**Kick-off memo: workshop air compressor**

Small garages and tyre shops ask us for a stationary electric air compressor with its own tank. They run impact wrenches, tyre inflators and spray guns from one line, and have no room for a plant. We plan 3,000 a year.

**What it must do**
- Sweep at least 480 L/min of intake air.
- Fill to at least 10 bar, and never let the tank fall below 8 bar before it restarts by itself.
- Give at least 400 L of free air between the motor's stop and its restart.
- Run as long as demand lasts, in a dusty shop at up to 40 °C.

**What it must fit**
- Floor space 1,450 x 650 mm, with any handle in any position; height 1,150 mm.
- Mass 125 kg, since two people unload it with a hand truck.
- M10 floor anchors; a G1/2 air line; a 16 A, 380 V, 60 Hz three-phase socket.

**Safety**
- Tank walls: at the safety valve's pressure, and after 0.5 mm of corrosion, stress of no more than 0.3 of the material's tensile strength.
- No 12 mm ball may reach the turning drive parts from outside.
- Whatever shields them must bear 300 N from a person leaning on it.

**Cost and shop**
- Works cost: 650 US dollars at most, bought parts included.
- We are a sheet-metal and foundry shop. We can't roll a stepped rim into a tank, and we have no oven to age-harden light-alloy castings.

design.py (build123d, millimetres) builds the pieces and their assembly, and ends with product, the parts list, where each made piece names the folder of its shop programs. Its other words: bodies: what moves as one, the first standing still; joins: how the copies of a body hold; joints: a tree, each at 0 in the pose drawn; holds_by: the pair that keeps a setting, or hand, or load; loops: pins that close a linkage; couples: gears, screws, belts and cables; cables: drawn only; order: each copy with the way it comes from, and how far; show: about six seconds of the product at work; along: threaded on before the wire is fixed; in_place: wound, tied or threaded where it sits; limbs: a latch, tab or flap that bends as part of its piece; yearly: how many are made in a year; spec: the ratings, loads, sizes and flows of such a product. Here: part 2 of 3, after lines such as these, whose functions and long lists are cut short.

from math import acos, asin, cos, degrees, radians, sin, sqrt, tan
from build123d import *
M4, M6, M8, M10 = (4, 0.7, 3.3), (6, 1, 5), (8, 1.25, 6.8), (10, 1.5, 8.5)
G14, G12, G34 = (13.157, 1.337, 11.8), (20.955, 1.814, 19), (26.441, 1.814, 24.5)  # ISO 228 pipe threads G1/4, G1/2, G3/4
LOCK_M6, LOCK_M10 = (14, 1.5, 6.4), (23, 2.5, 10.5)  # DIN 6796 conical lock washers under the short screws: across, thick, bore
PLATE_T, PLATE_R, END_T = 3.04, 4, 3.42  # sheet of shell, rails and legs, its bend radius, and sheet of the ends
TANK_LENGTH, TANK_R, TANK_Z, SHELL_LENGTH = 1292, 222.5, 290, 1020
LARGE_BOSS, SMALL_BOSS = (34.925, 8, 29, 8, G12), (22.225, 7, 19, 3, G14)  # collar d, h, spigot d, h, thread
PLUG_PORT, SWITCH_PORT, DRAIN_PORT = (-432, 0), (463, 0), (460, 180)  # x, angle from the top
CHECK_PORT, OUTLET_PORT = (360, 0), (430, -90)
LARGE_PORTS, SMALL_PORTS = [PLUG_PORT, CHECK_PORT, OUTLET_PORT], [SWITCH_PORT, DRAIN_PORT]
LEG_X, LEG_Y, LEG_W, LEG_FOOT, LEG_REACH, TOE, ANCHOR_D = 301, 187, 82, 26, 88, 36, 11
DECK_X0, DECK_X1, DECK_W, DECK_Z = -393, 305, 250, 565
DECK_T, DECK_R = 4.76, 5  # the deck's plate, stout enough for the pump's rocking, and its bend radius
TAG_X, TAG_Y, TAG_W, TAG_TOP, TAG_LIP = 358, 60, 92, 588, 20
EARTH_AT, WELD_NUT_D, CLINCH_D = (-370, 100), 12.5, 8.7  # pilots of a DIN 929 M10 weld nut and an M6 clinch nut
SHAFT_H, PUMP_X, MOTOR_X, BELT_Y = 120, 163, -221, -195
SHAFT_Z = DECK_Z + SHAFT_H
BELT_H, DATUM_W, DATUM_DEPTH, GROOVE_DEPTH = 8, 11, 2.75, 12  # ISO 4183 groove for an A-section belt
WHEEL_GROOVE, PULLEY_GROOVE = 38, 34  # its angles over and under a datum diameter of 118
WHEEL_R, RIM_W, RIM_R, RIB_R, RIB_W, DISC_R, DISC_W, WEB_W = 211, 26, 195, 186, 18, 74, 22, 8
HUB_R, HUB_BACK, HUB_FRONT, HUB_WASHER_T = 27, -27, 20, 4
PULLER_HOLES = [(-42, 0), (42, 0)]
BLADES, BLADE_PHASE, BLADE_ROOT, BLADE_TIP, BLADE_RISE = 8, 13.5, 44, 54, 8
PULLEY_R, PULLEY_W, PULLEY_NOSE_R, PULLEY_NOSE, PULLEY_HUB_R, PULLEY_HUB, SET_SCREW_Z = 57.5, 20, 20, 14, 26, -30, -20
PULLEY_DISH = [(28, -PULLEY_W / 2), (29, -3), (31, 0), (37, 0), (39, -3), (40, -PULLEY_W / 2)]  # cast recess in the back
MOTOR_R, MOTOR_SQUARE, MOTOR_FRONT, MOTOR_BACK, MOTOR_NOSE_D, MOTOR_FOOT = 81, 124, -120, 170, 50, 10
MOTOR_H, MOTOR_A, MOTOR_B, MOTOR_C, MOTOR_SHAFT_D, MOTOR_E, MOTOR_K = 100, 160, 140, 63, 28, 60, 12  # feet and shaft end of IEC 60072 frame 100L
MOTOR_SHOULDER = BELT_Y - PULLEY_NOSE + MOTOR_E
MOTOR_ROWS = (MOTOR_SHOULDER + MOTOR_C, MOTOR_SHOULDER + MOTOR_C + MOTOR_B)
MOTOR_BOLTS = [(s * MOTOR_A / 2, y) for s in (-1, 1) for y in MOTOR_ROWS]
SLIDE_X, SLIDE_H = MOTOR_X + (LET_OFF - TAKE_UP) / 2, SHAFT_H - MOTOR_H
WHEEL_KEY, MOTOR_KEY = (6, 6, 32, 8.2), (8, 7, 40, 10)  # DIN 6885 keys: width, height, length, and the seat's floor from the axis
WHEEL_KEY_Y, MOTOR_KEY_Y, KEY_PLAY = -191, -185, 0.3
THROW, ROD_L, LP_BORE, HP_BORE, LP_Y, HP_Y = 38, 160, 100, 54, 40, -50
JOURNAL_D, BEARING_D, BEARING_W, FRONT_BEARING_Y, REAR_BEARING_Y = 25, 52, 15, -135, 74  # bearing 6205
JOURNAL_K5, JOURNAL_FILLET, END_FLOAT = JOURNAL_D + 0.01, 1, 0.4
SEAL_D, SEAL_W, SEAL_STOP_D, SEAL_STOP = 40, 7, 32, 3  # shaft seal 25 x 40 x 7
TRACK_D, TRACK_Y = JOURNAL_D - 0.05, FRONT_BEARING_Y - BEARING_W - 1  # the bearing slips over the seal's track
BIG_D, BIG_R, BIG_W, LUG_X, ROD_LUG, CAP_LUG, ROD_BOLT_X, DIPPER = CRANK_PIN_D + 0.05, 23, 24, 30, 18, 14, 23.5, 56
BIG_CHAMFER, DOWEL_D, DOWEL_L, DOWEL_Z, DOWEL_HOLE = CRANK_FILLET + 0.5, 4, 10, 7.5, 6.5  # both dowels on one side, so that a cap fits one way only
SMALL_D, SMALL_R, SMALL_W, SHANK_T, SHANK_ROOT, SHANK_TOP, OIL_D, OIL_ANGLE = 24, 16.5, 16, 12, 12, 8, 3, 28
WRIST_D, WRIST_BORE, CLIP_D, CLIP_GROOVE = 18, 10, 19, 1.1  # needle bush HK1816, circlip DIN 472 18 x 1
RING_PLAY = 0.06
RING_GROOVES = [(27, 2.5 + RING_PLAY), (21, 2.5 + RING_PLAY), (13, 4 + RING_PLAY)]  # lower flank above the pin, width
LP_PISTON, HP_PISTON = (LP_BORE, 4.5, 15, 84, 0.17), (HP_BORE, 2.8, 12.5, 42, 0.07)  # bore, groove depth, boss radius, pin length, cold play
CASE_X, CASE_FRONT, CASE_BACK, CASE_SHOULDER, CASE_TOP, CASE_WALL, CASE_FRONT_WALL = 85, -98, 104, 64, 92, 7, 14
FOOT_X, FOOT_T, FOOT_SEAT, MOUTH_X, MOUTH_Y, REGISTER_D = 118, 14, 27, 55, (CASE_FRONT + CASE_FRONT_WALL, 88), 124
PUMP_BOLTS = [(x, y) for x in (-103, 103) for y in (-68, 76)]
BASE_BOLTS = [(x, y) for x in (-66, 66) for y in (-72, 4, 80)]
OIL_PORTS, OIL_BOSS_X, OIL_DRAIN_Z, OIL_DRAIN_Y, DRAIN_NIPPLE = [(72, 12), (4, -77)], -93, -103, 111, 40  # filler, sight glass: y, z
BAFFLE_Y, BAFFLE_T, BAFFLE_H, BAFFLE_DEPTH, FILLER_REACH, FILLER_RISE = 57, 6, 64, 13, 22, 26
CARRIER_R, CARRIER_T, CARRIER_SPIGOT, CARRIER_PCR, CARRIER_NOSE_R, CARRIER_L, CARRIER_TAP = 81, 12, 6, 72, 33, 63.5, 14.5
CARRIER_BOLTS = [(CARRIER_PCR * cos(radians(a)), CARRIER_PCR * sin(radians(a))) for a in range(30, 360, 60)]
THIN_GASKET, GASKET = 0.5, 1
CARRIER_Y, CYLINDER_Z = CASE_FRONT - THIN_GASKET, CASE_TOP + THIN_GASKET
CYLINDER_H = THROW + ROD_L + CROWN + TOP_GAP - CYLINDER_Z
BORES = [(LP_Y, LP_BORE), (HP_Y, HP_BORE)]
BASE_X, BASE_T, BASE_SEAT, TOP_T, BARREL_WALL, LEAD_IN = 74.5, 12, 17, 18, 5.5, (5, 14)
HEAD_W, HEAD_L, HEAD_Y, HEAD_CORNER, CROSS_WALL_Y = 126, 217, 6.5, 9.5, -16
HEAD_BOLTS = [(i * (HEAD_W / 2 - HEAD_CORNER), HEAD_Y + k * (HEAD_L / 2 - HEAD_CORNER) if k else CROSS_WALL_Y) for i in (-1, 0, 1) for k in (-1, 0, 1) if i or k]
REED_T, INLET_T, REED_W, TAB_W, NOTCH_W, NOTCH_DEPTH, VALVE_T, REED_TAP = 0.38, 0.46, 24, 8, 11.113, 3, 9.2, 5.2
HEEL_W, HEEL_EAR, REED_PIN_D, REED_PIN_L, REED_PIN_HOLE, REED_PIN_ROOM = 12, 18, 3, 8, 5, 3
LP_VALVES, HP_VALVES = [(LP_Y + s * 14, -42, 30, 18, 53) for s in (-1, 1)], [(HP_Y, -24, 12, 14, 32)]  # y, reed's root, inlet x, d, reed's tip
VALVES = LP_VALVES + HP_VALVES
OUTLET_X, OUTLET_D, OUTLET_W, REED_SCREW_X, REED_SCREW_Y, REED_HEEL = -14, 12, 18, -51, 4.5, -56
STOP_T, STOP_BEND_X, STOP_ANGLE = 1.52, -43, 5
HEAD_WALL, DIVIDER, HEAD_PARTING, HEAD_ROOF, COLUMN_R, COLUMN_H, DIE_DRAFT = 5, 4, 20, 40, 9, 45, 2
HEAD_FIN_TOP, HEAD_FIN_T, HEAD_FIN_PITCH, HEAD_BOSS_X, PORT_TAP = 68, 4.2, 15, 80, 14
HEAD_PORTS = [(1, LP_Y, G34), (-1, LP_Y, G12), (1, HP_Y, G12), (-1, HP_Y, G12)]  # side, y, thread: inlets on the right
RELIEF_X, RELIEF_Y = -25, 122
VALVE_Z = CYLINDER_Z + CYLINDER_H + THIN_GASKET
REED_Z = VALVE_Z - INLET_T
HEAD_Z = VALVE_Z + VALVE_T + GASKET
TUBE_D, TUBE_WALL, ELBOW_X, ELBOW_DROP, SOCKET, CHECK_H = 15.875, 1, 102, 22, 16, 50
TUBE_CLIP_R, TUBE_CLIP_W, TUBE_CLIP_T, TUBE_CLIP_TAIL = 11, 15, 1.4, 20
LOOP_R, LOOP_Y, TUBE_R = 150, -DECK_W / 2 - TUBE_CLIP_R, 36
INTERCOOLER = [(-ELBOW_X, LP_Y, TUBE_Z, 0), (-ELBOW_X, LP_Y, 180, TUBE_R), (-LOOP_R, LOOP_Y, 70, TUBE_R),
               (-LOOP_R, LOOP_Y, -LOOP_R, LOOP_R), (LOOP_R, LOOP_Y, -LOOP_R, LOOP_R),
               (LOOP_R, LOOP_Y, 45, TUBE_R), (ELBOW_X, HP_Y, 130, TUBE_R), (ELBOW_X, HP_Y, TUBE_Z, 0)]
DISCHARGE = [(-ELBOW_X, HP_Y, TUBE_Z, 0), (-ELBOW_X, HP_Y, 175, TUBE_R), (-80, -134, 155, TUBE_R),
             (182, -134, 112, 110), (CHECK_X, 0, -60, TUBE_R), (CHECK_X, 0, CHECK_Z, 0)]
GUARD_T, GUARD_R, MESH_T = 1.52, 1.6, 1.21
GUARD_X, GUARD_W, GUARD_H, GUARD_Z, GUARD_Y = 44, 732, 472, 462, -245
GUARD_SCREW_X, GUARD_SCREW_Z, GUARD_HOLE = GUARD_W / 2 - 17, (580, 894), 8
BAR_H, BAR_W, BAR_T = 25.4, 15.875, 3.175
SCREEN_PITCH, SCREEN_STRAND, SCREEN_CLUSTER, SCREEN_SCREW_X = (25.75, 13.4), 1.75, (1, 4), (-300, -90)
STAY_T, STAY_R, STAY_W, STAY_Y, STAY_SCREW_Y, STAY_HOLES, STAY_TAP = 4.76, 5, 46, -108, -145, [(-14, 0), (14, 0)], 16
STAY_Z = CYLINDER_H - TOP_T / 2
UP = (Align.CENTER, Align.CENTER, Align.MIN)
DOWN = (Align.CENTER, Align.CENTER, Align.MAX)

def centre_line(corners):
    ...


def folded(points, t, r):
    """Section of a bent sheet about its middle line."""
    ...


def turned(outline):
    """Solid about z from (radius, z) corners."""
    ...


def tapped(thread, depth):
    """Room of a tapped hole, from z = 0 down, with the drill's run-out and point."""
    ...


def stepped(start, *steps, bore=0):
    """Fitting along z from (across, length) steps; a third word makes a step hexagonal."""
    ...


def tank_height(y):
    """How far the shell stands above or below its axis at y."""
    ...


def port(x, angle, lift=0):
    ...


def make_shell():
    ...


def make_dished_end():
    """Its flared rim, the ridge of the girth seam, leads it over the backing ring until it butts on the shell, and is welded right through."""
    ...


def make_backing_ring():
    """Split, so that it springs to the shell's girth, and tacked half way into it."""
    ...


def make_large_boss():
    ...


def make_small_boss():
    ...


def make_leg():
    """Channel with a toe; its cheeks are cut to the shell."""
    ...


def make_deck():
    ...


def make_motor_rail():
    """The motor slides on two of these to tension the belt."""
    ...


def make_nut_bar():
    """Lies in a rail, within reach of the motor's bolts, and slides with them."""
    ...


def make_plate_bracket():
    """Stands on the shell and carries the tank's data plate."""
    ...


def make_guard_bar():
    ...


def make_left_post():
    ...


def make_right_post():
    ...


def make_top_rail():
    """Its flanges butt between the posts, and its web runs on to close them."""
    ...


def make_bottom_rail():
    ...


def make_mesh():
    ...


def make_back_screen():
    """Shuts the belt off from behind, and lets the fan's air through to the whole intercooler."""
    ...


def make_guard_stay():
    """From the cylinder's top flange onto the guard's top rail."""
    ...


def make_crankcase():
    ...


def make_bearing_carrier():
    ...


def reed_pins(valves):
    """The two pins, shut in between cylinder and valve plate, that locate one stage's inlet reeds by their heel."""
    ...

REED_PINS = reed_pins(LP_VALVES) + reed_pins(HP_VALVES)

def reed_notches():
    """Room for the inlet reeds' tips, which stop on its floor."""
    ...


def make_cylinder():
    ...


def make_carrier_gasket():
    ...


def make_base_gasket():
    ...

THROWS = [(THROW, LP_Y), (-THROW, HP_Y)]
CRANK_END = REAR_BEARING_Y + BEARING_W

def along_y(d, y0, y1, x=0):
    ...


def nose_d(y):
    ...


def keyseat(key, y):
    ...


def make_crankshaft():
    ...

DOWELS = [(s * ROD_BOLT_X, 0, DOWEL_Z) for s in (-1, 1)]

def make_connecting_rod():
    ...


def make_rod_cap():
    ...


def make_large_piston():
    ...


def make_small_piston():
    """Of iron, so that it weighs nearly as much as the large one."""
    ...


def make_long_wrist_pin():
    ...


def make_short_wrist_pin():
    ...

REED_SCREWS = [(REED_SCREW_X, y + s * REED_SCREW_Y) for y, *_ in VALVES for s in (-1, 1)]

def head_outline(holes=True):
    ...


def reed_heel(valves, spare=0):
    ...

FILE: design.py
def make_cylinder_gasket():
    """Seals cylinder to valve plate all round the inlet reeds, and gives until their heels are pinched."""
    with BuildPart() as gasket:
        with BuildSketch():
            add(head_outline())
            for (y, bore), valves in zip(BORES, (LP_VALVES, HP_VALVES)):
                with Locations((0, y)):
                    Circle(bore / 2 + 0.5, mode=Mode.SUBTRACT)
                add(reed_heel(valves, 0.5), mode=Mode.SUBTRACT)
                with Locations((valves[0][1], y)):
                    Rectangle(HEEL_W, valves[-1][0] - valves[0][0] + 2 * HEEL_EAR, mode=Mode.SUBTRACT)
            add(reed_notches(), mode=Mode.SUBTRACT)
        extrude(amount=THIN_GASKET)
    return gasket.part

def make_inlet_reeds(valves):
    """A tongue under each inlet port of one stage, with a window for the outlet port."""
    with BuildPart() as plate:
        with BuildSketch() as outline:
            add(reed_heel(valves))
            for y, root, inlet_x, _, tip in valves:
                with Locations((root, y)):
                    Rectangle(inlet_x - root, REED_W, align=(Align.MIN, Align.CENTER))
                with Locations((inlet_x, y)):
                    Circle(REED_W / 2)
                with Locations(((inlet_x + tip) / 2, y)):
                    SlotOverall(tip - inlet_x, TAB_W)
            fillet([v for v in outline.vertices() if min(abs(abs(v.Y - y) - w / 2) + abs(v.X - x) for y, *_ in valves
                                                         for x, w in ((root, REED_W), (inlet_x + sqrt(REED_W**2 - TAB_W**2) / 2, TAB_W))) < 0.01], 1.9)
            with Locations(*[(OUTLET_X, y) for y, *_ in valves]):
                Circle(OUTLET_D / 2 + 0.5, mode=Mode.SUBTRACT)
            with Locations(*reed_pins(valves)):
                Circle(REED_PIN_D / 2 + 0.1, mode=Mode.SUBTRACT)
        extrude(amount=INLET_T)
    return plate.part


def make_inlet_reed_plate():
    return make_inlet_reeds(LP_VALVES)


def make_small_inlet_reed():
    return make_inlet_reeds(HP_VALVES)


def valve_ports():
    with BuildSketch() as plate:
        add(head_outline(holes=False))
        for y, _, inlet_x, inlet_d, _ in VALVES:
            with Locations((inlet_x, y)):
                Circle(inlet_d / 2, mode=Mode.SUBTRACT)
            with Locations((OUTLET_X, y)):
                Circle(OUTLET_D / 2, mode=Mode.SUBTRACT)
    return plate.sketch


def make_valve_plate():
    with BuildPart() as plate:
        extrude(valve_ports(), amount=VALVE_T)
        with Locations((0, 0, VALVE_T)), Locations(*REED_SCREWS):  # blind, so that no air gets by
            add(tapped(M4, REED_TAP), mode=Mode.SUBTRACT)
        with Locations(*HEAD_BOLTS):
            Cylinder(4.5, VALVE_T, align=UP, mode=Mode.SUBTRACT)
        with Locations(*REED_PINS):
            r = REED_PIN_D / 2 + 0.2
            add(turned([(0, 0), (r, 0), (r, REED_PIN_ROOM), (0, REED_PIN_ROOM + 0.6 * r)]), mode=Mode.SUBTRACT)
    return plate.part


def outlet_outline():
    with BuildSketch() as reed:
        with Locations((REED_HEEL, 0)):
            Rectangle(OUTLET_X - REED_HEEL, OUTLET_W, align=(Align.MIN, Align.CENTER))
        fillet(reed.vertices().group_by(Axis.X)[0], 2)
        with Locations((OUTLET_X, 0)):
            Circle(OUTLET_W / 2)
        with Locations((REED_SCREW_X, -REED_SCREW_Y), (REED_SCREW_X, REED_SCREW_Y)):
            Circle(2.15, mode=Mode.SUBTRACT)
    return reed.sketch


def make_outlet_reed():
    with BuildPart() as reed:
        extrude(outlet_outline(), amount=REED_T)
    return reed.part


def make_reed_stop():
    m, run = STOP_T / 2, OUTLET_X + OUTLET_D / 2 - STOP_BEND_X
    with BuildPart() as stop:
        with BuildSketch(Plane.XZ):
            add(folded([(REED_HEEL, m), (STOP_BEND_X, m), (STOP_BEND_X + run, m + run * tan(radians(STOP_ANGLE)))], STOP_T, 2 * STOP_T))
        extrude(amount=OUTLET_W / 2, both=True)
        with Locations((REED_SCREW_X, -REED_SCREW_Y), (REED_SCREW_X, REED_SCREW_Y)):
            Cylinder(2.15, 3 * STOP_T, mode=Mode.SUBTRACT)
    return stop.part


def chambers():
    """An inlet and an outlet chamber for each stage."""
    w, x = DIVIDER, HEAD_W / 2 - HEAD_WALL
    with BuildSketch() as rooms:
        for y0, y1 in ((HEAD_Y - HEAD_L / 2 + HEAD_WALL, CROSS_WALL_Y - w / 2), (CROSS_WALL_Y + w / 2, HEAD_Y + HEAD_L / 2 - HEAD_WALL)):
            with Locations(*[(s * (x + w / 2) / 2, (y0 + y1) / 2) for s in (-1, 1)]):
                Rectangle(x - w / 2, y1 - y0)
        with Locations(*HEAD_BOLTS):
            Circle(COLUMN_R, mode=Mode.SUBTRACT)
        fillet(rooms.vertices(), 2)
    return rooms.sketch


def make_head_gasket():
    with BuildPart() as gasket:
        with BuildSketch():
            add(head_outline())
            add(chambers(), mode=Mode.SUBTRACT)
        extrude(amount=GASKET)
    return gasket.part


def head_ports():
    """Each port's mouth, looking outward, and its thread."""
    sides = [(Plane((s * HEAD_BOSS_X, y, HEAD_PARTING), z_dir=(s, 0, 0)), thread) for s, y, thread in HEAD_PORTS]
    return [*sides, (Plane((RELIEF_X, RELIEF_Y, HEAD_PARTING), z_dir=(0, 1, 0)), G14)]


def port_boss_r(thread):
    return round(thread[0] / 2 + 5)


def head_casting(stock=0.6):
    with BuildPart() as head:
        with BuildSketch(Plane.XY.offset(HEAD_PARTING)) as waist:
            add(head_outline(holes=False))
        extrude(amount=HEAD_ROOF - HEAD_PARTING, taper=DIE_DRAFT / 2)
        extrude(waist.sketch, amount=-HEAD_PARTING - stock, taper=DIE_DRAFT / 2)
        fillet(head.edges().group_by(Axis.Z)[-1], 1)
        for mouth, thread in head_ports():
            with Locations(mouth):
                Cylinder(port_boss_r(thread), 20, align=DOWN)
        with BuildSketch(Plane.XY.offset(HEAD_ROOF)):
            for i in range(-4, 5):
                runs = [(-99, 112)] if abs(i) in (1, 2) else [(-78, -28), (-4, 91)]
                for y0, y1 in runs:
                    with Locations((max(-59, min(59, i * HEAD_FIN_PITCH)), (y0 + y1) / 2)):
                        SlotOverall(y1 - y0, HEAD_FIN_T, rotation=90)
        extrude(amount=HEAD_FIN_TOP - HEAD_ROOF, taper=DIE_DRAFT)
        with Locations((0, 0, HEAD_ROOF)), Locations(*HEAD_BOLTS):
            Cone(COLUMN_R - 0.2, COLUMN_R - 0.6, COLUMN_H - HEAD_ROOF, align=UP)
        with BuildSketch(Plane.XY.offset(-stock)):
            add(chambers())
        extrude(amount=HEAD_ROOF - HEAD_WALL + stock, taper=DIE_DRAFT, mode=Mode.SUBTRACT)
        with Locations(*HEAD_BOLTS):
            add(turned([(0, -stock), (5.2, -stock), (4.3, HEAD_PARTING), (5, COLUMN_H), (0, COLUMN_H)]), mode=Mode.SUBTRACT)
    return head.part


def make_head():
    with BuildPart() as head:
        add(head_casting())
        split(bisect_by=Plane.XY)
        for mouth, thread in head_ports():
            with Locations(mouth):
                Cylinder(thread[0] / 2, 26, align=DOWN, mode=Mode.SUBTRACT)
    return head.part


def make_tube(corners):
    with BuildPart() as tube:
        with BuildSketch(Plane(corners[0][:3])):
            Circle(TUBE_D / 2)
            Circle(TUBE_D / 2 - TUBE_WALL, mode=Mode.SUBTRACT)
        sweep(path=centre_line(corners))
    return tube.part


def make_intercooler():
    return make_tube(INTERCOOLER)


def make_discharge_tube():
    return make_tube(DISCHARGE)


# ---------------------------------------------------------------- belt drive
def groove_half(depth, angle=WHEEL_GROOVE):
    return DATUM_W / 2 + (DATUM_DEPTH - depth) * tan(radians(angle / 2))


def groove_outline(r, angle):
    top, floor = groove_half(0, angle), groove_half(GROOVE_DEPTH, angle)
    return [(r, -top), (r - GROOVE_DEPTH, -floor), (r - GROOVE_DEPTH, floor), (r, top)]


def keyway_depth(key):
    return key[3] + key[1] + KEY_PLAY


def keyed_bore(outline, key):
    with BuildPart() as bore:
        add(turned([(0, outline[0][1]), *outline, (0, outline[-1][1])]))
        Box(keyway_depth(key), key[0], 100, align=(Align.MIN, Align.CENTER, Align.CENTER))
    return bore.part


HUB_BORE = [(nose_d(BELT_Y - z) / 2, z) for z in (HUB_BACK, HUB_FRONT)]


def wheel_casting(stock=0):
    """Hub, dished centre, pitched blades and a rim without its groove."""
    face = [(HUB_R + 1, WEB_W / 2 + 3), (HUB_R + 4, WEB_W / 2), (DISC_R - 18, WEB_W / 2), (DISC_R - 12, DISC_W / 2), (DISC_R - 1, DISC_W / 2)]
    rim = [(RIB_R + 1, RIB_W / 2), (RIM_R - 1, RIB_W / 2), (RIM_R + 1, RIM_W / 2), (WHEEL_R + stock, RIM_W / 2)]
    back = lambda points: [(r, -z) for r, z in points]
    with BuildPart() as blade:
        for r, w in ((DISC_R - 8, BLADE_ROOT), (RIB_R + 6, BLADE_TIP)):
            with BuildSketch(Plane.YZ.offset(r)):
                h = BLADE_RISE
                Polygon((-w / 2, 0), (1 - w / 2, -h), (5 - w / 2, -h), (w / 2, 0), (w / 2 - 1, h), (w / 2 - 5, h), align=None)
        loft(ruled=True)
    with BuildPart() as wheel:
        add(turned([(0, HUB_BACK - stock), (HUB_R, HUB_BACK - stock), *back(face), (DISC_R, 0), *face[::-1],
                    (HUB_R, HUB_FRONT + stock), (0, HUB_FRONT + stock)]))
        with PolarLocations(0, BLADES, BLADE_PHASE):
            add(blade.part)
        add(turned([(RIB_R, 0), *back(rim), (WHEEL_R + 1.15 * stock, 0), *rim[::-1]]))
    return wheel.part


def make_flywheel():
    """The end bolt draws its hub onto the crankshaft's taper, which carries the torque; the key is a reserve."""
    with BuildPart() as wheel:
        add(wheel_casting())
        add(turned(groove_outline(WHEEL_R, WHEEL_GROOVE)), mode=Mode.SUBTRACT)
        add(keyed_bore(HUB_BORE, WHEEL_KEY), mode=Mode.SUBTRACT)
        with Locations(*PULLER_HOLES):
            Cylinder(4.5, WEB_W, mode=Mode.SUBTRACT)
    return wheel.part

def make_motor_pulley():
    w, r = PULLEY_W / 2, PULLEY_R
    with BuildPart() as pulley:
        add(turned([(0, PULLEY_HUB), (PULLEY_HUB_R - 1, PULLEY_HUB), (PULLEY_HUB_R, PULLEY_HUB + 1), (PULLEY_HUB_R, -w), *PULLEY_DISH, (r, -w),
                    *groove_outline(r, PULLEY_GROOVE), (r, w - 1), (r - 1, w), (PULLEY_NOSE_R, w), (PULLEY_NOSE_R, PULLEY_NOSE - 1),
                    (PULLEY_NOSE_R - 1, PULLEY_NOSE), (0, PULLEY_NOSE)]))
        add(keyed_bore([(MOTOR_SHAFT_D / 2, z) for z in (PULLEY_HUB, PULLEY_NOSE)], MOTOR_KEY), mode=Mode.SUBTRACT)
        with Locations((0, 0, SET_SCREW_Z)):
            Cylinder(M6[0] / 2, PULLEY_HUB_R + 1, rotation=(0, 90, 0), align=UP, mode=Mode.SUBTRACT)
    return pulley.part


# ---------------------------------------------------------------- bought units and standard parts
def make_belt():
    """Its flanks close to the pulley's angle as it bends, and are drawn at the flywheel's all round"""
    span = PUMP_X - MOTOR_X
    lean = asin((WHEEL_R - PULLEY_R) / span)
    a, b = [(x - r * sin(lean), r * cos(lean)) for x, r in ((-span, PULLEY_R), (0, WHEEL_R))]
    with BuildPart() as belt:
        with BuildLine():
            Line(a, b)
            ThreePointArc(b, (WHEEL_R, 0), (b[0], -b[1]))
            Line((b[0], -b[1]), (a[0], -a[1]))
            ThreePointArc((a[0], -a[1]), (-span - PULLEY_R, 0), a)
        with BuildSketch(Plane(a, x_dir=(0, 0, 1), z_dir=(cos(lean), sin(lean), 0))):
            Polygon((-groove_half(0), 0), (groove_half(0), 0), (groove_half(BELT_H), BELT_H), (-groove_half(BELT_H), BELT_H), align=None)
        sweep()
    return belt.part


TERMINAL_BOX = (-MOTOR_R - 17, 65, 0)


def make_motor():
    """Open motor about its shaft along y."""
    half, middle = MOTOR_SQUARE / 2, sum(MOTOR_ROWS) / 2
    with BuildPart() as motor:
        add(along_y(2 * MOTOR_R, MOTOR_FRONT, MOTOR_BACK))
        fillet(motor.edges().filter_by(GeomType.CIRCLE), 5)
        for y in (MOTOR_FRONT + 32, MOTOR_BACK - 8):
            with BuildSketch(Plane.XZ.offset(-y)):
                RectangleRounded(MOTOR_SQUARE, MOTOR_SQUARE + 6, 5)
            extrude(amount=24)
        add(along_y(MOTOR_NOSE_D, MOTOR_SHOULDER, MOTOR_FRONT))
        for side in (-1, 1):
            with Locations((side * (half - 9), middle, -MOTOR_H)):
                Box(18, MOTOR_B + 32, MOTOR_H - 40, align=UP)
            with Locations((side * (half + 15), middle, -MOTOR_H)):
                Box(38, MOTOR_B + 32, MOTOR_FOOT, align=UP)
        with Locations((0, 0, -MOTOR_H)), Locations(*MOTOR_BOLTS):
            Cylinder(MOTOR_K / 2, MOTOR_FOOT, align=UP, mode=Mode.SUBTRACT)
        with Locations(TERMINAL_BOX):
            Box(44, 86, 70)
            with Locations((0, 43, 0)):
                add(stepped(0, (22, 6, "hex"), (19, 10)), rotation=(-90, 0, 0))
        for y in (MOTOR_FRONT, MOTOR_BACK):  # vents
            with BuildSketch(Plane.XZ.offset(-y)), PolarLocations(53, 16):
                SlotOverall(32, 7)
            extrude(amount=4, both=True, mode=Mode.SUBTRACT)
        add(along_y(MOTOR_SHAFT_D + 0.05, MOTOR_SHOULDER, MOTOR_BACK - 30), mode=Mode.SUBTRACT)
    return motor.part


def make_motor_shaft():
    with BuildPart() as shaft:
        add(along_y(MOTOR_SHAFT_D, BELT_Y - PULLEY_NOSE, MOTOR_BACK - 30.1))
        add(keyseat(MOTOR_KEY, MOTOR_KEY_Y), mode=Mode.SUBTRACT)
    return shaft.part


def make_key(width, height, length, floor):
    return keyseat((width - 0.02, height, length - 0.2, floor), 0)


def make_inner_ring():
    with BuildPart() as ring:
        add(stepped(0, (33.6, BEARING_W), bore=JOURNAL_D))
        chamfer(ring.edges().filter_by(GeomType.CIRCLE).sort_by(SortBy.RADIUS)[:2], JOURNAL_FILLET)
    return ring.part


def make_dowel(d, length):
    with BuildPart() as dowel:
        Cylinder(d / 2, length, align=UP)
        chamfer(dowel.edges().filter_by(GeomType.CIRCLE), d / 10)
    return dowel.part


def make_split_ring(outer, radial, height, gap):
    with BuildPart() as ring:
        add(stepped(0, (outer, height), bore=outer - 2 * radial))
        Box(outer, gap, 3 * height, align=(Align.MIN, Align.CENTER, Align.CENTER), mode=Mode.SUBTRACT)
    return ring.part


def make_shaft_seal():
    r, lip = SEAL_D / 2, TRACK_D / 2
    return turned([(r, 0), (r, SEAL_W), (lip + 1.5, SEAL_W), (lip, 2), (lip, 1), (lip + 2.5, 1), (lip + 3, SEAL_W - 2), (r - 2, SEAL_W - 2), (r - 2, 0)])


FILTER_NECK, FILTER_BASE, FILTER_COVER, FILTER_DOME, FILTER_CROWN_R = 26, (118, 31), (128, 36), 4, 514


def make_filter():
    base, top = FILTER_NECK + FILTER_BASE[1], FILTER_NECK + FILTER_BASE[1] + FILTER_COVER[1]
    with BuildPart() as can:
        add(stepped(-PORT_TAP, (G34[0], PORT_TAP), (32, 9, "hex"), (28, FILTER_NECK - 9), FILTER_BASE, (FILTER_COVER[0] + 5, 2), (FILTER_COVER[0], FILTER_COVER[1] + FILTER_DOME)))
        with Locations((0, 0, top + FILTER_DOME - FILTER_CROWN_R)):
            Sphere(FILTER_CROWN_R, mode=Mode.INTERSECT)
        fillet(can.faces().filter_by(GeomType.SPHERE)[0].outer_wire().edges().sort_by(SortBy.LENGTH)[-1], 4)
        add(stepped(-PORT_TAP, (20, PORT_TAP + FILTER_NECK + 1), (FILTER_BASE[0] - 2, base - FILTER_NECK + 2), (FILTER_COVER[0] - 6, top - base - 5)), mode=Mode.SUBTRACT)
        with Locations((0, 0, FILTER_NECK)), PolarLocations(46, 10):  # air inlets
            Cylinder(5, 4, mode=Mode.SUBTRACT)
    return can.part


def make_elbow():
    """Screws in along -z; its compression nut looks along +x."""
    reach = ELBOW_X - HEAD_BOSS_X
    with BuildPart() as elbow:
        add(stepped(-12, (G12[0], 12), (22, 6, "hex"), (20, reach + 4)))
        with Locations(Plane.YZ.shift_origin((0, 0, reach))):
            add(stepped(0, (19, ELBOW_DROP - 2), (24, SOCKET + 2, "hex")))
            add(stepped(0, (TUBE_D - 2, ELBOW_DROP), (TUBE_D, SOCKET)), mode=Mode.SUBTRACT)
        add(stepped(-12, (14.5, reach + 19.5)), mode=Mode.SUBTRACT)
    return elbow.part


def make_filler_elbow():
    """Screws in along -z, and stands the breather upright along +x, so that oil drains back and can be poured in."""
    with BuildPart() as elbow:
        add(stepped(-12, (G12[0], 12), (23, FILLER_REACH)))
        with Locations(Plane.YZ.shift_origin((0, 0, FILLER_REACH))):
            add(stepped(-12.5, (27, FILLER_RISE + 12.5)))
            add(stepped(-8, (17, FILLER_RISE - 6), (G12[0], 14)), mode=Mode.SUBTRACT)
        add(stepped(-12, (15, FILLER_REACH + 12)), mode=Mode.SUBTRACT)
    return elbow.part


def make_drain_nipple():
    """Carries the oil past the deck's edge, over a tray."""
    with BuildPart() as nipple:
        add(stepped(-10, (G14[0], 10), (19, DRAIN_NIPPLE, "hex"), bore=8))
        add(stepped(DRAIN_NIPPLE - 13, (G14[0], 13)), mode=Mode.SUBTRACT)
    return nipple.part


def make_tube_clip():
    """Closed round the intercooler, which would ring at the motor's speed without it."""
    with BuildPart() as clip:
        Cylinder(TUBE_CLIP_R, TUBE_CLIP_W, rotation=(0, 90, 0))
        with Locations((0, TUBE_CLIP_R)):
            Box(TUBE_CLIP_W, TUBE_CLIP_T, TUBE_CLIP_TAIL + 7, align=(Align.CENTER, Align.MAX, Align.MAX))
        Cylinder(TUBE_CLIP_R - TUBE_CLIP_T / 2, TUBE_CLIP_W, rotation=(0, 90, 0), mode=Mode.SUBTRACT)
        with Locations((0, TUBE_CLIP_R - TUBE_CLIP_T / 2 - 0.03)):  # the band's two ends lie on each other
            Box(TUBE_CLIP_W, 0.02, 2 * TUBE_CLIP_TAIL, align=DOWN, mode=Mode.SUBTRACT)
        with Locations((0, TUBE_CLIP_R, -TUBE_CLIP_TAIL)):
            Cylinder(3.2, 3 * TUBE_CLIP_T, rotation=(90, 0, 0), mode=Mode.SUBTRACT)
    return clip.part


def make_tube_sleeve():
    """Cushions the clip, which squeezes it by a fifth."""
    return stepped(-TUBE_CLIP_W / 2, (2 * TUBE_CLIP_R - TUBE_CLIP_T, TUBE_CLIP_W), bore=15)


def make_earth_terminal():
    """Bears on a patch of the deck that is masked from the coat."""
    with BuildPart() as terminal:
        with BuildSketch():
            Circle(6)
            Rectangle(4, 22, align=(Align.CENTER, Align.MAX))
            Circle(3.2, mode=Mode.SUBTRACT)
        extrude(amount=0.8)
        add(Pos(0, 0, 2.5) * along_y(4.6, -22, -12))
    return terminal.part


def make_check_valve():
    with BuildPart() as valve:
        add(stepped(-30, (18, 18), (G12[0], 12), (27, 24, "hex"), (20, 8), (24, CHECK_H - 32, "hex"), bore=TUBE_D - 2))
        add(stepped(CHECK_H - SOCKET, (TUBE_D, SOCKET)), mode=Mode.SUBTRACT)
        with Locations((0, 0, 14)):
            add(stepped(12, (9, 8), (11, 9, "hex")), rotation=(0, 90, 0))  # nut of the bleed tube
    return valve.part


NIPPLE_L, MANIFOLD, SWITCH_BOX, KNOB_LIFT = 50, 20, (54, 84, 78), 4
SWITCH_TOP = MANIFOLD + SWITCH_BOX[2]


def make_pressure_switch():
    with BuildPart() as switch:
        Box(50, 44, MANIFOLD, align=UP)
        with BuildSketch(Plane.XY.offset(MANIFOLD)):
            RectangleRounded(SWITCH_BOX[0] + 3, SWITCH_BOX[1] + 3, 6)
        extrude(amount=10)
        with BuildSketch(Plane.XY.offset(MANIFOLD + 10)):
            RectangleRounded(*SWITCH_BOX[:2], 6)
        extrude(amount=SWITCH_BOX[2] - 10, taper=1)
        fillet(switch.edges().group_by(Axis.Z)[-1], 3)
        with Locations(*[(x, SWITCH_BOX[1] / 2 - 1, MANIFOLD + 28) for x in (-12, 12)]):
            add(stepped(0, (20, 6, "hex"), (18, 10)), rotation=(-90, 0, 0))  # cable glands
        with Locations((-18, -32, MANIFOLD)):
            add(stepped(-14, (11, 8, "hex"), (8, 6)))  # unloader
        with Locations(Rot(180, 0, 0), Pos(25, 0, MANIFOLD / 2) * Rot(0, 90, 0), Pos(0, 22, MANIFOLD / 2) * Rot(-90, 0, 0)):
            add(stepped(-9, (G14[0], 9)), mode=Mode.SUBTRACT)
        with Locations((0, 0, MANIFOLD / 2 + 2)):
            Cylinder(3, 8, mode=Mode.SUBTRACT)
            Cylinder(2, 17, rotation=(0, 90, 0), align=UP, mode=Mode.SUBTRACT)
            Cylinder(2, 14, rotation=(-90, 0, 0), align=UP, mode=Mode.SUBTRACT)
        add(stepped(SWITCH_TOP - 20, (12.2, KNOB_LIFT + 3), (8.2, 17 - KNOB_LIFT)), mode=Mode.SUBTRACT)
    return switch.part


def make_switch_knob():
    """Drawn pulled up: on."""
    return turned([(0, -16), (6, -16), (6, -13), (4, -13), (4, KNOB_LIFT + 1), (6, KNOB_LIFT + 1), (6, 13), (8, 18), (8, 21), (0, 21)])


def make_safety_valve():
    with BuildPart() as valve:
        add(stepped(-8, (G14[0], 8), (14, 5, "hex"), (11, 10), (3, 9)))
        add(stepped(-8, (6, 10)), mode=Mode.SUBTRACT)
        with Locations((6, 0, 22)):
            Torus(6.5, 0.7)  # test ring
    return valve.part


def make_gauge():
    with BuildPart() as gauge:
        add(stepped(-8, (G14[0], 8), (14, 10, "hex"), (10, 14), (40, 22), (42, 3)))
        add(stepped(-8, (3, 14)), mode=Mode.SUBTRACT)
        add(stepped(47, (36, 2)), mode=Mode.SUBTRACT)
    return gauge.part


BALL_Z = 20


def make_ball_valve():
    """G1/2 at both ends; the stem stands along -y."""
    with BuildPart() as valve:
        add(stepped(-12, (G12[0], 12), (25, 7, "hex"), (31, 26), (25, 15, "hex"), bore=14))
        with Locations((0, 0, BALL_Z)):
            add(stepped(13, (15, 8)), rotation=(90, 0, 0))
            Sphere(12.55, mode=Mode.SUBTRACT)
            add(stepped(0, (8.1, 21)), rotation=(90, 0, 0), mode=Mode.SUBTRACT)
        add(stepped(36, (G12[0], 12)), mode=Mode.SUBTRACT)
    return valve.part


def make_valve_lever():
    with BuildPart() as lever:
        Sphere(12.5)
        Cylinder(4, 27, align=UP)
        Cylinder(7, 30, rotation=(0, 90, 0), mode=Mode.SUBTRACT)
        with BuildSketch(Plane.XY.offset(21.2)), Locations((-35, 0)):
            SlotOverall(86, 16)
        extrude(amount=3)
    return lever.part


def make_drain_cock():
    with BuildPart() as cock:
        add(stepped(-8, (G14[0], 8), (14, 5, "hex"), (10, 6), (6, 6)))
        add(stepped(-8, (6, 10)), mode=Mode.SUBTRACT)
    return cock.part


def make_screw(d, length, head, height, key):
    with BuildPart() as screw:
        add(stepped(-length, (d, length), (head, height)))
        chamfer(screw.edges().sort_by(Axis.Z)[-1], d / 12)
        add(stepped(height * 0.45, (key, height, "hex")), mode=Mode.SUBTRACT)
    return screw.part


def make_lock_washer(across, thick, bore):
    """Its cone is pressed flat by the screw, whose preload it keeps up as the joint settles."""
    return stepped(0, (across, thick), bore=bore)


def make_plug():
    """Five-pole 16 A industrial plug."""
    with BuildPart() as plug:
        add(turned([(0, 0), (10, 0), (16, 20), (27, 45), (30, 85), (30, 125), (27, 125), (27, 90), (0, 90)]))
        with Locations((0, 0, 90)), PolarLocations(13, 5):
            Cylinder(2.5, 32, align=UP)
    return plug.part


# ---------------------------------------------------------------- places
ROD_LEAN = degrees(asin(THROW / ROD_L))
WRIST_Z = sqrt(ROD_L**2 - THROW**2)
FRONT, REAR, LEFT, RIGHT = Rot(90, 0, 0), Rot(-90, 0, 0), Rot(0, -90, 0), Rot(0, 90, 0)  # turn a piece's z that way
TANK, PUMP, MOTOR = Pos(0, 0, TANK_Z), Pos(PUMP_X, 0, SHAFT_Z), Pos(MOTOR_X, 0, SHAFT_Z)
GIRTHS = [TANK * way * Pos(0, 0, SHELL_LENGTH / 2) for way in (LEFT, RIGHT)]
GUARD = Pos(GUARD_X, GUARD_Y, GUARD_Z)
CARRIER = PUMP * Pos(0, CARRIER_Y, 0) * FRONT
HEAD = PUMP * Pos(0, 0, HEAD_Z)
RODS = [PUMP * Pos(x, y, 0) * Rot(0, -ROD_LEAN * x / THROW, 0) * FRONT for x, y in THROWS]
PISTONS = [PUMP * Pos(0, y, WRIST_Z) for _, y in THROWS]
BEARINGS = [PUMP * Pos(0, y, 0) * FRONT for y in (FRONT_BEARING_Y, CRANK_END)]
OUTLET_REEDS = [PUMP * Pos(0, y, VALVE_Z + VALVE_T) for y, *_ in VALVES]
NIPPLE = TANK * port(*SWITCH_PORT, SMALL_BOSS[1])
SWITCH = NIPPLE * Pos(0, 0, NIPPLE_L)
OUTLET = TANK * port(*OUTLET_PORT, LARGE_BOSS[1])
CHECK = TANK * port(*CHECK_PORT, LARGE_BOSS[1])
GUARD_SCREWS = [  # each seat looks out along its z; then the sheet between it and the clinch nut
    *[(Pos(GUARD_X + s * GUARD_SCREW_X, bar - DECK_W / 2, z) * REAR, bar + MESH_T + GUARD_T) for z, bar in zip(GUARD_SCREW_Z, (BAR_T, 0)) for s in (-1, 1)],
    (Pos(PUMP_X, STAY_SCREW_Y, GUARD_Z + GUARD_H + STAY_T), STAY_T + GUARD_T)]
TUBE_CLIP, EARTH = PUMP * Pos(0, LOOP_Y, -LOOP_R), Pos(*EARTH_AT, DECK_Z)
DECK_SCREWS = [(TUBE_CLIP * Pos(0, TUBE_CLIP_R - TUBE_CLIP_T, -TUBE_CLIP_TAIL) * FRONT, TUBE_CLIP_T + DECK_T), (EARTH * Pos(0, 0, 0.8), 0.8 + DECK_T)]
SCREEN_SCREWS = [(Pos(GUARD_X + x, -DECK_W / 2 - MESH_T, GUARD_SCREW_Z[0]) * FRONT, MESH_T + BAR_T) for x in SCREEN_SCREW_X]
STAY = PUMP * Pos(0, STAY_Y, CYLINDER_Z + STAY_Z)
STAY_SEATS = [STAY * FRONT * Pos(*hole, STAY_T) for hole in STAY_HOLES]
HEAD_SEATS = [HEAD * Pos(*bolt, COLUMN_H) for bolt in HEAD_BOLTS]
FILLER, OIL_DRAIN = PUMP * Pos(OIL_BOSS_X, *OIL_PORTS[0]), PUMP * Pos(0, OIL_DRAIN_Y, OIL_DRAIN_Z) * REAR
HUB_SEAT = PUMP * Pos(0, BELT_Y - HUB_FRONT, 0) * FRONT
PUMP_FEET = [Pos(PUMP_X + x, y, DECK_Z) for x, y in PUMP_BOLTS]
MOTOR_FEET = [Pos(MOTOR_X + x, y, DECK_Z + SLIDE_H) for x, y in MOTOR_BOLTS]
PLUG = Pos(325, 40, 30) * FRONT  # lies under the tank

if __name__ == "__main__":
    end, backing_ring, large_boss, small_boss, leg = make_dished_end(), make_backing_ring(), make_large_boss(), make_small_boss(), make_leg()
    rod, cap, reed, stop, elbow = make_connecting_rod(), make_rod_cap(), make_outlet_reed(), make_reed_stop(), make_elbow()
    inner_ring, outer_ring = make_inner_ring(), stepped(0, (BEARING_D, BEARING_W), bore=33.8)
    rings = [[make_split_ring(bore, groove - 0.5, width - RING_PLAY, 0.4) for _, width in RING_GROOVES[1:]] for bore, groove, *_ in (LP_PISTON, HP_PISTON)]
    circlip, bush = make_split_ring(CLIP_D, 1.8, 1, 5), stepped(-SMALL_W / 2, (SMALL_D, SMALL_W), bore=WRIST_D + 0.02)
    carrier_screw, head_screw, rod_screw, reed_screw = make_screw(8, 25, 13, 8, 6), make_screw(8, 70, 13, 8, 6), make_screw(6, 35, 10, 6, 5), make_screw(4, 6, 7, 4, 3)
    deck_screw, stay_screw, clinch_nut = make_screw(6, 12, 10, 6, 5), make_screw(6, 20, 10, 6, 5), stepped(-0.9, (CLINCH_D, 0.9), (11, 4), bore=6)
    guard_screw, dowel, reed_pin = stepped(-12, (6, 12), (10, 4, "hex")), make_dowel(DOWEL_D, DOWEL_L), make_dowel(REED_PIN_D, REED_PIN_L)
    washer, head_washer, lock_washer = stepped(0, (12, 1.6), bore=6.4), stepped(0, (16, 1.6), bore=8.4), make_lock_washer(*LOCK_M6)
    foot_bolt, foot_washer = stepped(-30, (10, 30), (16, 6.4, "hex")), make_split_ring(18.1, 3.95, 2.2, 1)

    weld_nut, nut_bar, motor_rail = stepped(-8, (17, 8, "hex"), (WELD_NUT_D - 0.1, 1), bore=10), make_nut_bar(), make_motor_rail()
    cylinder_bolt, safety_valve = stepped(-25, (8, 25), (13, 5.3, "hex")), make_safety_valve()
    assembly = Compound(children=[
        TANK * make_shell(),  # Shell-1
        *[at * end for at in GIRTHS],  # Dished end
        *[at * backing_ring for at in GIRTHS],  # Backing ring
        *[TANK * port(*p) * large_boss for p in LARGE_PORTS],  # Large boss
        *[TANK * port(*p) * small_boss for p in SMALL_PORTS],  # Small boss
        *[Rot(0, 0, a) * Pos(s * LEG_X, -LEG_Y, 0) * leg for a in (0, 180) for s in (-1, 1)],  # Leg
        Pos(0, 0, DECK_Z) * make_deck(),  # Deck-1
        *[Pos(SLIDE_X, y, DECK_Z + SLIDE_H) * motor_rail for y in MOTOR_ROWS],  # Motor rail
        TANK * Pos(TAG_X, TAG_Y, tank_height(TAG_Y)) * make_plate_bracket(),  # Plate bracket-1
        Pos(GUARD_X, -DECK_W / 2, DECK_Z) * make_guard_bar(),  # Guard bar-1
        TANK * port(*PLUG_PORT, LARGE_BOSS[1]) * stepped(-12, (G12[0], 12), (27, 7, "hex")),  # Tank plug-1
        TANK * port(*DRAIN_PORT, SMALL_BOSS[1]) * make_drain_cock(),  # Drain cock-1
        CHECK * make_check_valve(),  # Check valve-1
        OUTLET * make_ball_valve(),  # Ball valve-1
        OUTLET * Pos(0, 0, BALL_Z) * FRONT * make_valve_lever(),  # Valve lever-1
        NIPPLE * stepped(-8, (G14[0], 8), (17, 8, "hex"), (G14[0], NIPPLE_L), bore=8),  # Nipple-1
        SWITCH * make_pressure_switch(),  # Pressure switch-1
        SWITCH * Pos(0, 0, SWITCH_TOP) * make_switch_knob(),  # Switch knob-1
        SWITCH * Pos(25, 0, MANIFOLD / 2) * RIGHT * safety_valve,  # Safety valve-1
        SWITCH * Pos(0, 22, MANIFOLD / 2) * REAR * make_gauge(),  # Gauge-1
        PLUG * make_plug(),  # Mains plug-1
        PUMP * make_crankcase(),  # Crankcase-1
        FILLER * LEFT * make_filler_elbow(),  # Filler elbow-1
        FILLER * Pos(-FILLER_REACH, 0, FILLER_RISE) * stepped(-12, (G12[0], 12), (24, 6, "hex"), (16, 14), (32, 20), bore=8),  # Breather-1
        PUMP * Pos(OIL_BOSS_X, *OIL_PORTS[1]) * LEFT * stepped(-10, (G12[0], 10), (27, 8, "hex"), (20, 2)),  # Sight glass-1
        OIL_DRAIN * make_drain_nipple(),  # Drain nipple-1
        OIL_DRAIN * Pos(0, 0, DRAIN_NIPPLE) * stepped(-10, (G14[0], 10), (17, 6, "hex")),  # Oil plug-1
        PUMP * make_crankshaft(),  # Crankshaft-1
        *[at * inner_ring for at in BEARINGS],  # Bearing inner ring
        *[at * outer_ring for at in BEARINGS],  # Bearing outer ring
        CARRIER * Pos(0, 0, -THIN_GASKET) * make_carrier_gasket(),  # Carrier gasket-1
        CARRIER * make_bearing_carrier(),  # Bearing carrier-1
        CARRIER * Pos(0, 0, CARRIER_L - SEAL_STOP - SEAL_W) * make_shaft_seal(),  # Shaft seal-1
        *[CARRIER * Pos(x, y, CARRIER_T) * carrier_screw for x, y in CARRIER_BOLTS],  # Carrier screw
        *[at * rod for at in RODS],  # Connecting rod
        *[at * Rot(0, 0, 180) * cap for at in RODS],  # Rod cap
        *[at * Pos(hole) * REAR * Pos(0, 0, -DOWEL_L / 2) * dowel for at in RODS for hole in DOWELS],  # Cap dowel
        *[at * Pos(s * ROD_BOLT_X, ROD_LUG, 0) * REAR * washer for at in RODS for s in (-1, 1)],  # Rod washer
        *[at * Pos(s * ROD_BOLT_X, ROD_LUG + 1.6, 0) * REAR * rod_screw for at in RODS for s in (-1, 1)],  # Rod screw
        *[at * FRONT * bush for at in PISTONS],  # Needle bush
        PISTONS[0] * make_large_piston(),  # Large piston-1
        PISTONS[1] * make_small_piston(),  # Small piston-1
        PISTONS[0] * FRONT * make_long_wrist_pin(),  # Long wrist pin-1
        PISTONS[1] * FRONT * make_short_wrist_pin(),  # Short wrist pin-1
        *[at * way * Pos(0, 0, p[3] / 2 + 0.15) * circlip for at, p in zip(PISTONS, (LP_PISTON, HP_PISTON)) for way in (FRONT, REAR)],  # Circlip
        *[PISTONS[0] * Pos(0, 0, z + RING_PLAY / 2) * Rot(0, 0, 120 * i) * rings[0][0] for i, (z, _) in enumerate(RING_GROOVES[:2])],  # Large ring
        PISTONS[0] * Pos(0, 0, RING_GROOVES[2][0] + RING_PLAY / 2) * Rot(0, 0, 240) * rings[0][1],  # Large oil ring-1
        *[PISTONS[1] * Pos(0, 0, z + RING_PLAY / 2) * Rot(0, 0, 120 * i) * rings[1][0] for i, (z, _) in enumerate(RING_GROOVES[:2])],  # Small ring
        PISTONS[1] * Pos(0, 0, RING_GROOVES[2][0] + RING_PLAY / 2) * Rot(0, 0, 240) * rings[1][1],  # Small oil ring-1
        PUMP * Pos(0, 0, CASE_TOP) * make_base_gasket(),  # Base gasket-1
        PUMP * Pos(0, 0, CYLINDER_Z) * make_cylinder(),  # Cylinder-1
        *[PUMP * Pos(x, y, CYLINDER_Z + BASE_T) * cylinder_bolt for x, y in BASE_BOLTS],  # Cylinder bolt
        *[PUMP * Pos(x, y, CYLINDER_Z + CYLINDER_H - REED_PIN_HOLE) * reed_pin for x, y in REED_PINS],  # Reed pin
        PUMP * Pos(0, 0, VALVE_Z - THIN_GASKET) * make_cylinder_gasket(),  # Cylinder gasket-1
        PUMP * Pos(0, 0, REED_Z) * make_inlet_reed_plate(),  # Inlet reed plate-1
        PUMP * Pos(0, 0, REED_Z) * make_small_inlet_reed(),  # Small inlet reed-1
        PUMP * Pos(0, 0, VALVE_Z) * make_valve_plate(),  # Valve plate-1
        *[at * reed for at in OUTLET_REEDS],  # Outlet reed
        *[at * Pos(0, 0, REED_T) * stop for at in OUTLET_REEDS],  # Reed stop
        *[PUMP * Pos(x, y, VALVE_Z + VALVE_T + REED_T + STOP_T) * reed_screw for x, y in REED_SCREWS],  # Reed screw
        HEAD * Pos(0, 0, -GASKET) * make_head_gasket(),  # Head gasket-1
        HEAD * make_head(),  # Head-1
        *[at * head_washer for at in HEAD_SEATS],  # Head washer
        *[at * Pos(0, 0, 1.6) * head_screw for at in HEAD_SEATS],  # Head screw
        STAY * make_guard_stay(),  # Guard stay-1
        *[at * washer for at in STAY_SEATS],  # Stay washer
        *[at * Pos(0, 0, 1.6) * stay_screw for at in STAY_SEATS],  # Stay screw
        HEAD * Pos(HEAD_BOSS_X, LP_Y, HEAD_PARTING) * RIGHT * make_filter(),  # Intake filter-1
        *[HEAD * Pos(s * HEAD_BOSS_X, y, HEAD_PARTING) * Rot(0, 0, 90 - 90 * s) * RIGHT * elbow for s, y, _ in HEAD_PORTS[1:]],  # Elbow
        HEAD * Pos(RELIEF_X, RELIEF_Y, HEAD_PARTING) * REAR * safety_valve,  # Relief valve-1
        PUMP * make_intercooler(),  # Intercooler-1
        PUMP * make_discharge_tube(),  # Discharge tube-1
        TUBE_CLIP * make_tube_clip(),  # Tube clip-1
        TUBE_CLIP * RIGHT * make_tube_sleeve(),  # Tube sleeve-1
        *[at * Pos(0, 0, FOOT_T) * foot_washer for at in PUMP_FEET],  # Pump washer
        *[at * Pos(0, 0, FOOT_T + 2.2) * foot_bolt for at in PUMP_FEET],  # Pump bolt
        *[at * Pos(0, 0, -DECK_T) * weld_nut for at in PUMP_FEET],  # Weld nut
        PUMP * Pos(0, WHEEL_KEY_Y, 0) * make_key(*WHEEL_KEY),  # Key-1
        PUMP * Pos(0, BELT_Y, 0) * FRONT * make_flywheel(),  # Flywheel-1
        HUB_SEAT * stepped(0, (28, HUB_WASHER_T), bore=10.5),  # Flywheel washer-1
        HUB_SEAT * Pos(0, 0, HUB_WASHER_T) * make_lock_washer(*LOCK_M10),  # Flywheel lock washer-1
        HUB_SEAT * Pos(0, 0, HUB_WASHER_T + LOCK_M10[1]) * foot_bolt,  # Flywheel bolt-1
        MOTOR * make_motor(),  # Motor-1
        MOTOR * make_motor_shaft(),  # Motor shaft-1
        MOTOR * Pos(0, MOTOR_KEY_Y, 0) * make_key(*MOTOR_KEY),  # Motor key-1
        MOTOR * Pos(0, BELT_Y, 0) * FRONT * make_motor_pulley(),  # Motor pulley-1
        MOTOR * Pos(MOTOR_KEY[3] + MOTOR_KEY[1] + 10, BELT_Y - SET_SCREW_Z, 0) * RIGHT * (stepped(-10, (6, 10)) - stepped(-3.9, (3, 3.9, "hex"))),  # Set screw-1
        *[at * Pos(0, 0, MOTOR_FOOT) * foot_washer for at in MOTOR_FEET],  # Motor washer
        *[at * Pos(0, 0, MOTOR_FOOT + 2.2) * foot_bolt for at in MOTOR_FEET],  # Motor bolt
        *[Pos(MOTOR_X, y, DECK_Z + SLIDE_H - PLATE_T) * nut_bar for y in MOTOR_ROWS],  # Nut bar
        EARTH * make_earth_terminal(),  # Earth terminal-1
        PUMP * Pos(0, BELT_Y, 0) * FRONT * make_belt(),  # Belt-1
        GUARD * Pos(-GUARD_W / 2, 0, 0) * make_left_post(),  # Left post-1
        GUARD * Pos(GUARD_W / 2, 0, 0) * make_right_post(),  # Right post-1
        GUARD * Pos(0, 0, GUARD_H) * make_top_rail(),  # Top rail-1
        GUARD * make_bottom_rail(),  # Bottom rail-1
        GUARD * Pos(0, GUARD_T + MESH_T, GUARD_H / 2) * FRONT * make_mesh(),  # Mesh-1
        Pos(GUARD_X, -DECK_W / 2, GUARD_Z) * FRONT * make_back_screen(),  # Back screen-1
        *[at * Pos(0, 0, -sheets) * Rot(180, 0, 0) * clinch_nut for at, sheets in GUARD_SCREWS + DECK_SCREWS + SCREEN_SCREWS],  # Clinch nut
        *[at * lock_washer for at, _ in GUARD_SCREWS + SCREEN_SCREWS],  # Guard washer
        *[at * Pos(0, 0, LOCK_M6[1]) * guard_screw for at, _ in GUARD_SCREWS + SCREEN_SCREWS],  # Guard screw
        *[at * lock_washer for at, _ in DECK_SCREWS],  # Deck lock washer
        *[at * Pos(0, 0, LOCK_M6[1]) * deck_screw for at, _ in DECK_SCREWS],  # Deck screw
    ])


# ---------------------------------------------------------------- product
def made(name, material, finish=None, **more):
    return {name: {"folder": name.lower().replace(" ", "_"), "material": material, "finish": finish or material, **more}}


def unit(name, material, finish, grams, *threads, **more):
    return {"bought": name, "material": material, "finish": finish, "grams": grams, "threads": list(threads), **more}


def thread(size, start, end, male=True):
    at = lambda p: list(p) if isinstance(p, tuple) else [0, 0, p]
    return {"male": male, "d": size[0], "pitch": size[1], "from": at(start), "to": at(end)}


def copies(name, count):
    return [f"{name}-{i + 1}" for i in range(count)]


def pair(name, stage):
    return copies(name, 2 * stage + 2)[-2:]


def put(names, way, travel):
    return {"put": [names] if isinstance(names, str) else names, "from": list(way), "travel": travel}


def led(name, *path):
    return {"put": [name], "path": [list(move) for move in path]}


def point(place, x=0, y=0, z=0):
    return list((place * Pos(x, y, z)).position)


def cable(d, finish, *points):
    return {"d": d, "finish": finish, "through": [["frame", list(at), list(way)] for at, way in points]}


XP, XM, YP, YM, ZP, ZM = (1, 0, 0), (-1, 0, 0), (0, 1, 0), (0, -1, 0), (0, 0, 1), (0, 0, -1)
BLACK, STEEL, IRON = "#2b2b2d paint", "mild steel S235", "cast iron"
MOTOR_NAME = "three-phase motor IEC 100L B3, 3.7 kW, 2 poles, 220/380 V 60 Hz, open, with fan and thermal protector"
SWITCH_NAME = "pressure switch 9.3-12 bar, 3 poles 400 V 16 A, with unloader and overload cut-out"
VALVE_NAME = "ball valve G1/2 PN25"
ROD_AXES = [(-sin(radians(ROD_LEAN)) * x / THROW, 0, cos(radians(ROD_LEAN))) for x, _ in THROWS]
STAGES = [("large", "Large", "Long", 1), ("small", "Small", "Short", -1)]
GLAND_Y, GLAND_Z = SWITCH_BOX[1] / 2 + 15, MANIFOLD + 28
INLET_LIMBS = [{"name": f"inlet reed {i + 1}", "of": of, "at": point(PUMP, root, y, REED_Z), "axis": YP,
                "box": [[root, y - REED_W / 2 - 2, -1], [tip + 0.3, y + REED_W / 2 + 2, 1]], "range": [0, round(degrees(asin(NOTCH_DEPTH / (tip - root))), 1)]}
               for i, (of, (y, root, *_, tip)) in enumerate(zip(("Inlet reed plate-1", "Inlet reed plate-1", "Small inlet reed-1"), VALVES))]

OUTLET_LIMBS = [{"name": f"outlet reed {i + 1}", "of": f"Outlet reed-{i + 1}", "at": point(at, STOP_BEND_X, z=REED_T), "axis": YM,
                 "box": [[STOP_BEND_X, -OUTLET_W, -1], [0, OUTLET_W, 1]], "range": [0, STOP_ANGLE]} for i, at in enumerate(OUTLET_REEDS)]

product = {
    "name": "Two-stage belt-driven air compressor",
    "yearly": 3000,
    "pieces": {
        **{k: v for name in ("Shell", "Dished end") for k, v in made(name, "structural steel S355", BLACK).items()},
        **{k: v for name in ("Large boss", "Small boss", "Leg", "Deck", "Motor rail", "Plate bracket", "Guard bar", "Guard stay") for k, v in made(name, STEEL, BLACK).items()},
        **{k: v for name in ("Left post", "Right post", "Top rail", "Bottom rail", "Mesh", "Back screen") for k, v in made(name, "steel DC01", BLACK).items()},
        **{k: v for name in ("Crankcase", "Bearing carrier", "Cylinder", "Flywheel") for k, v in made(name, IRON, BLACK).items()},
        **{k: v for name in ("Carrier gasket", "Base gasket", "Cylinder gasket", "Head gasket") for k, v in made(name, "card", "dark grey plastic").items()},
        **made("Backing ring", STEEL, "steel"),
        **made("Nut bar", STEEL, "zinc steel"),
        **made("Crankshaft", "ductile iron", "steel"),
        **made("Connecting rod", "aluminium A356", "aluminium"),
        **made("Rod cap", "aluminium A356", "aluminium"),
        **made("Large piston", "aluminium A356", "aluminium"),
        **made("Small piston", IRON, "steel"),
        **made("Long wrist pin", "case-hardening steel 16MnCr5", "steel"),
        **made("Short wrist pin", "case-hardening steel 16MnCr5", "steel"),
        **made("Inlet reed plate", "stainless spring steel 301", "stainless steel", flexible=True),
        **made("Small inlet reed", "stainless spring steel 301", "stainless steel", flexible=True),
        **made("Outlet reed", "stainless spring steel 301", "stainless steel", flexible=True),
        **made("Valve plate", "stainless steel 430", "stainless steel"),
        **made("Reed stop", "stainless steel 304", "stainless steel"),
        **made("Head", "aluminium A380", BLACK),
        **made("Intercooler", "copper"),
        **made("Discharge tube", "copper"),
        **made("Motor pulley", "aluminium A356", "aluminium"),
        "Tank plug": unit("hexagon plug G1/2", "steel", "blackened steel", 55, thread(G12, 0, -12)),
        "Drain cock": unit("drain cock G1/4", "brass", BLACK, 25, thread(G14, 0, -8)),
        "Check valve": unit("tank check valve G1/2 for 5/8 in tube, with bleed port", "brass", "brass", 170, thread(G12, 0, -12)),  # its disc and spring aren't drawn
        "Ball valve": unit(VALVE_NAME, "brass", "nickel", 140, thread(G12, 0, -12), thread(G12, 48, 36, False)),
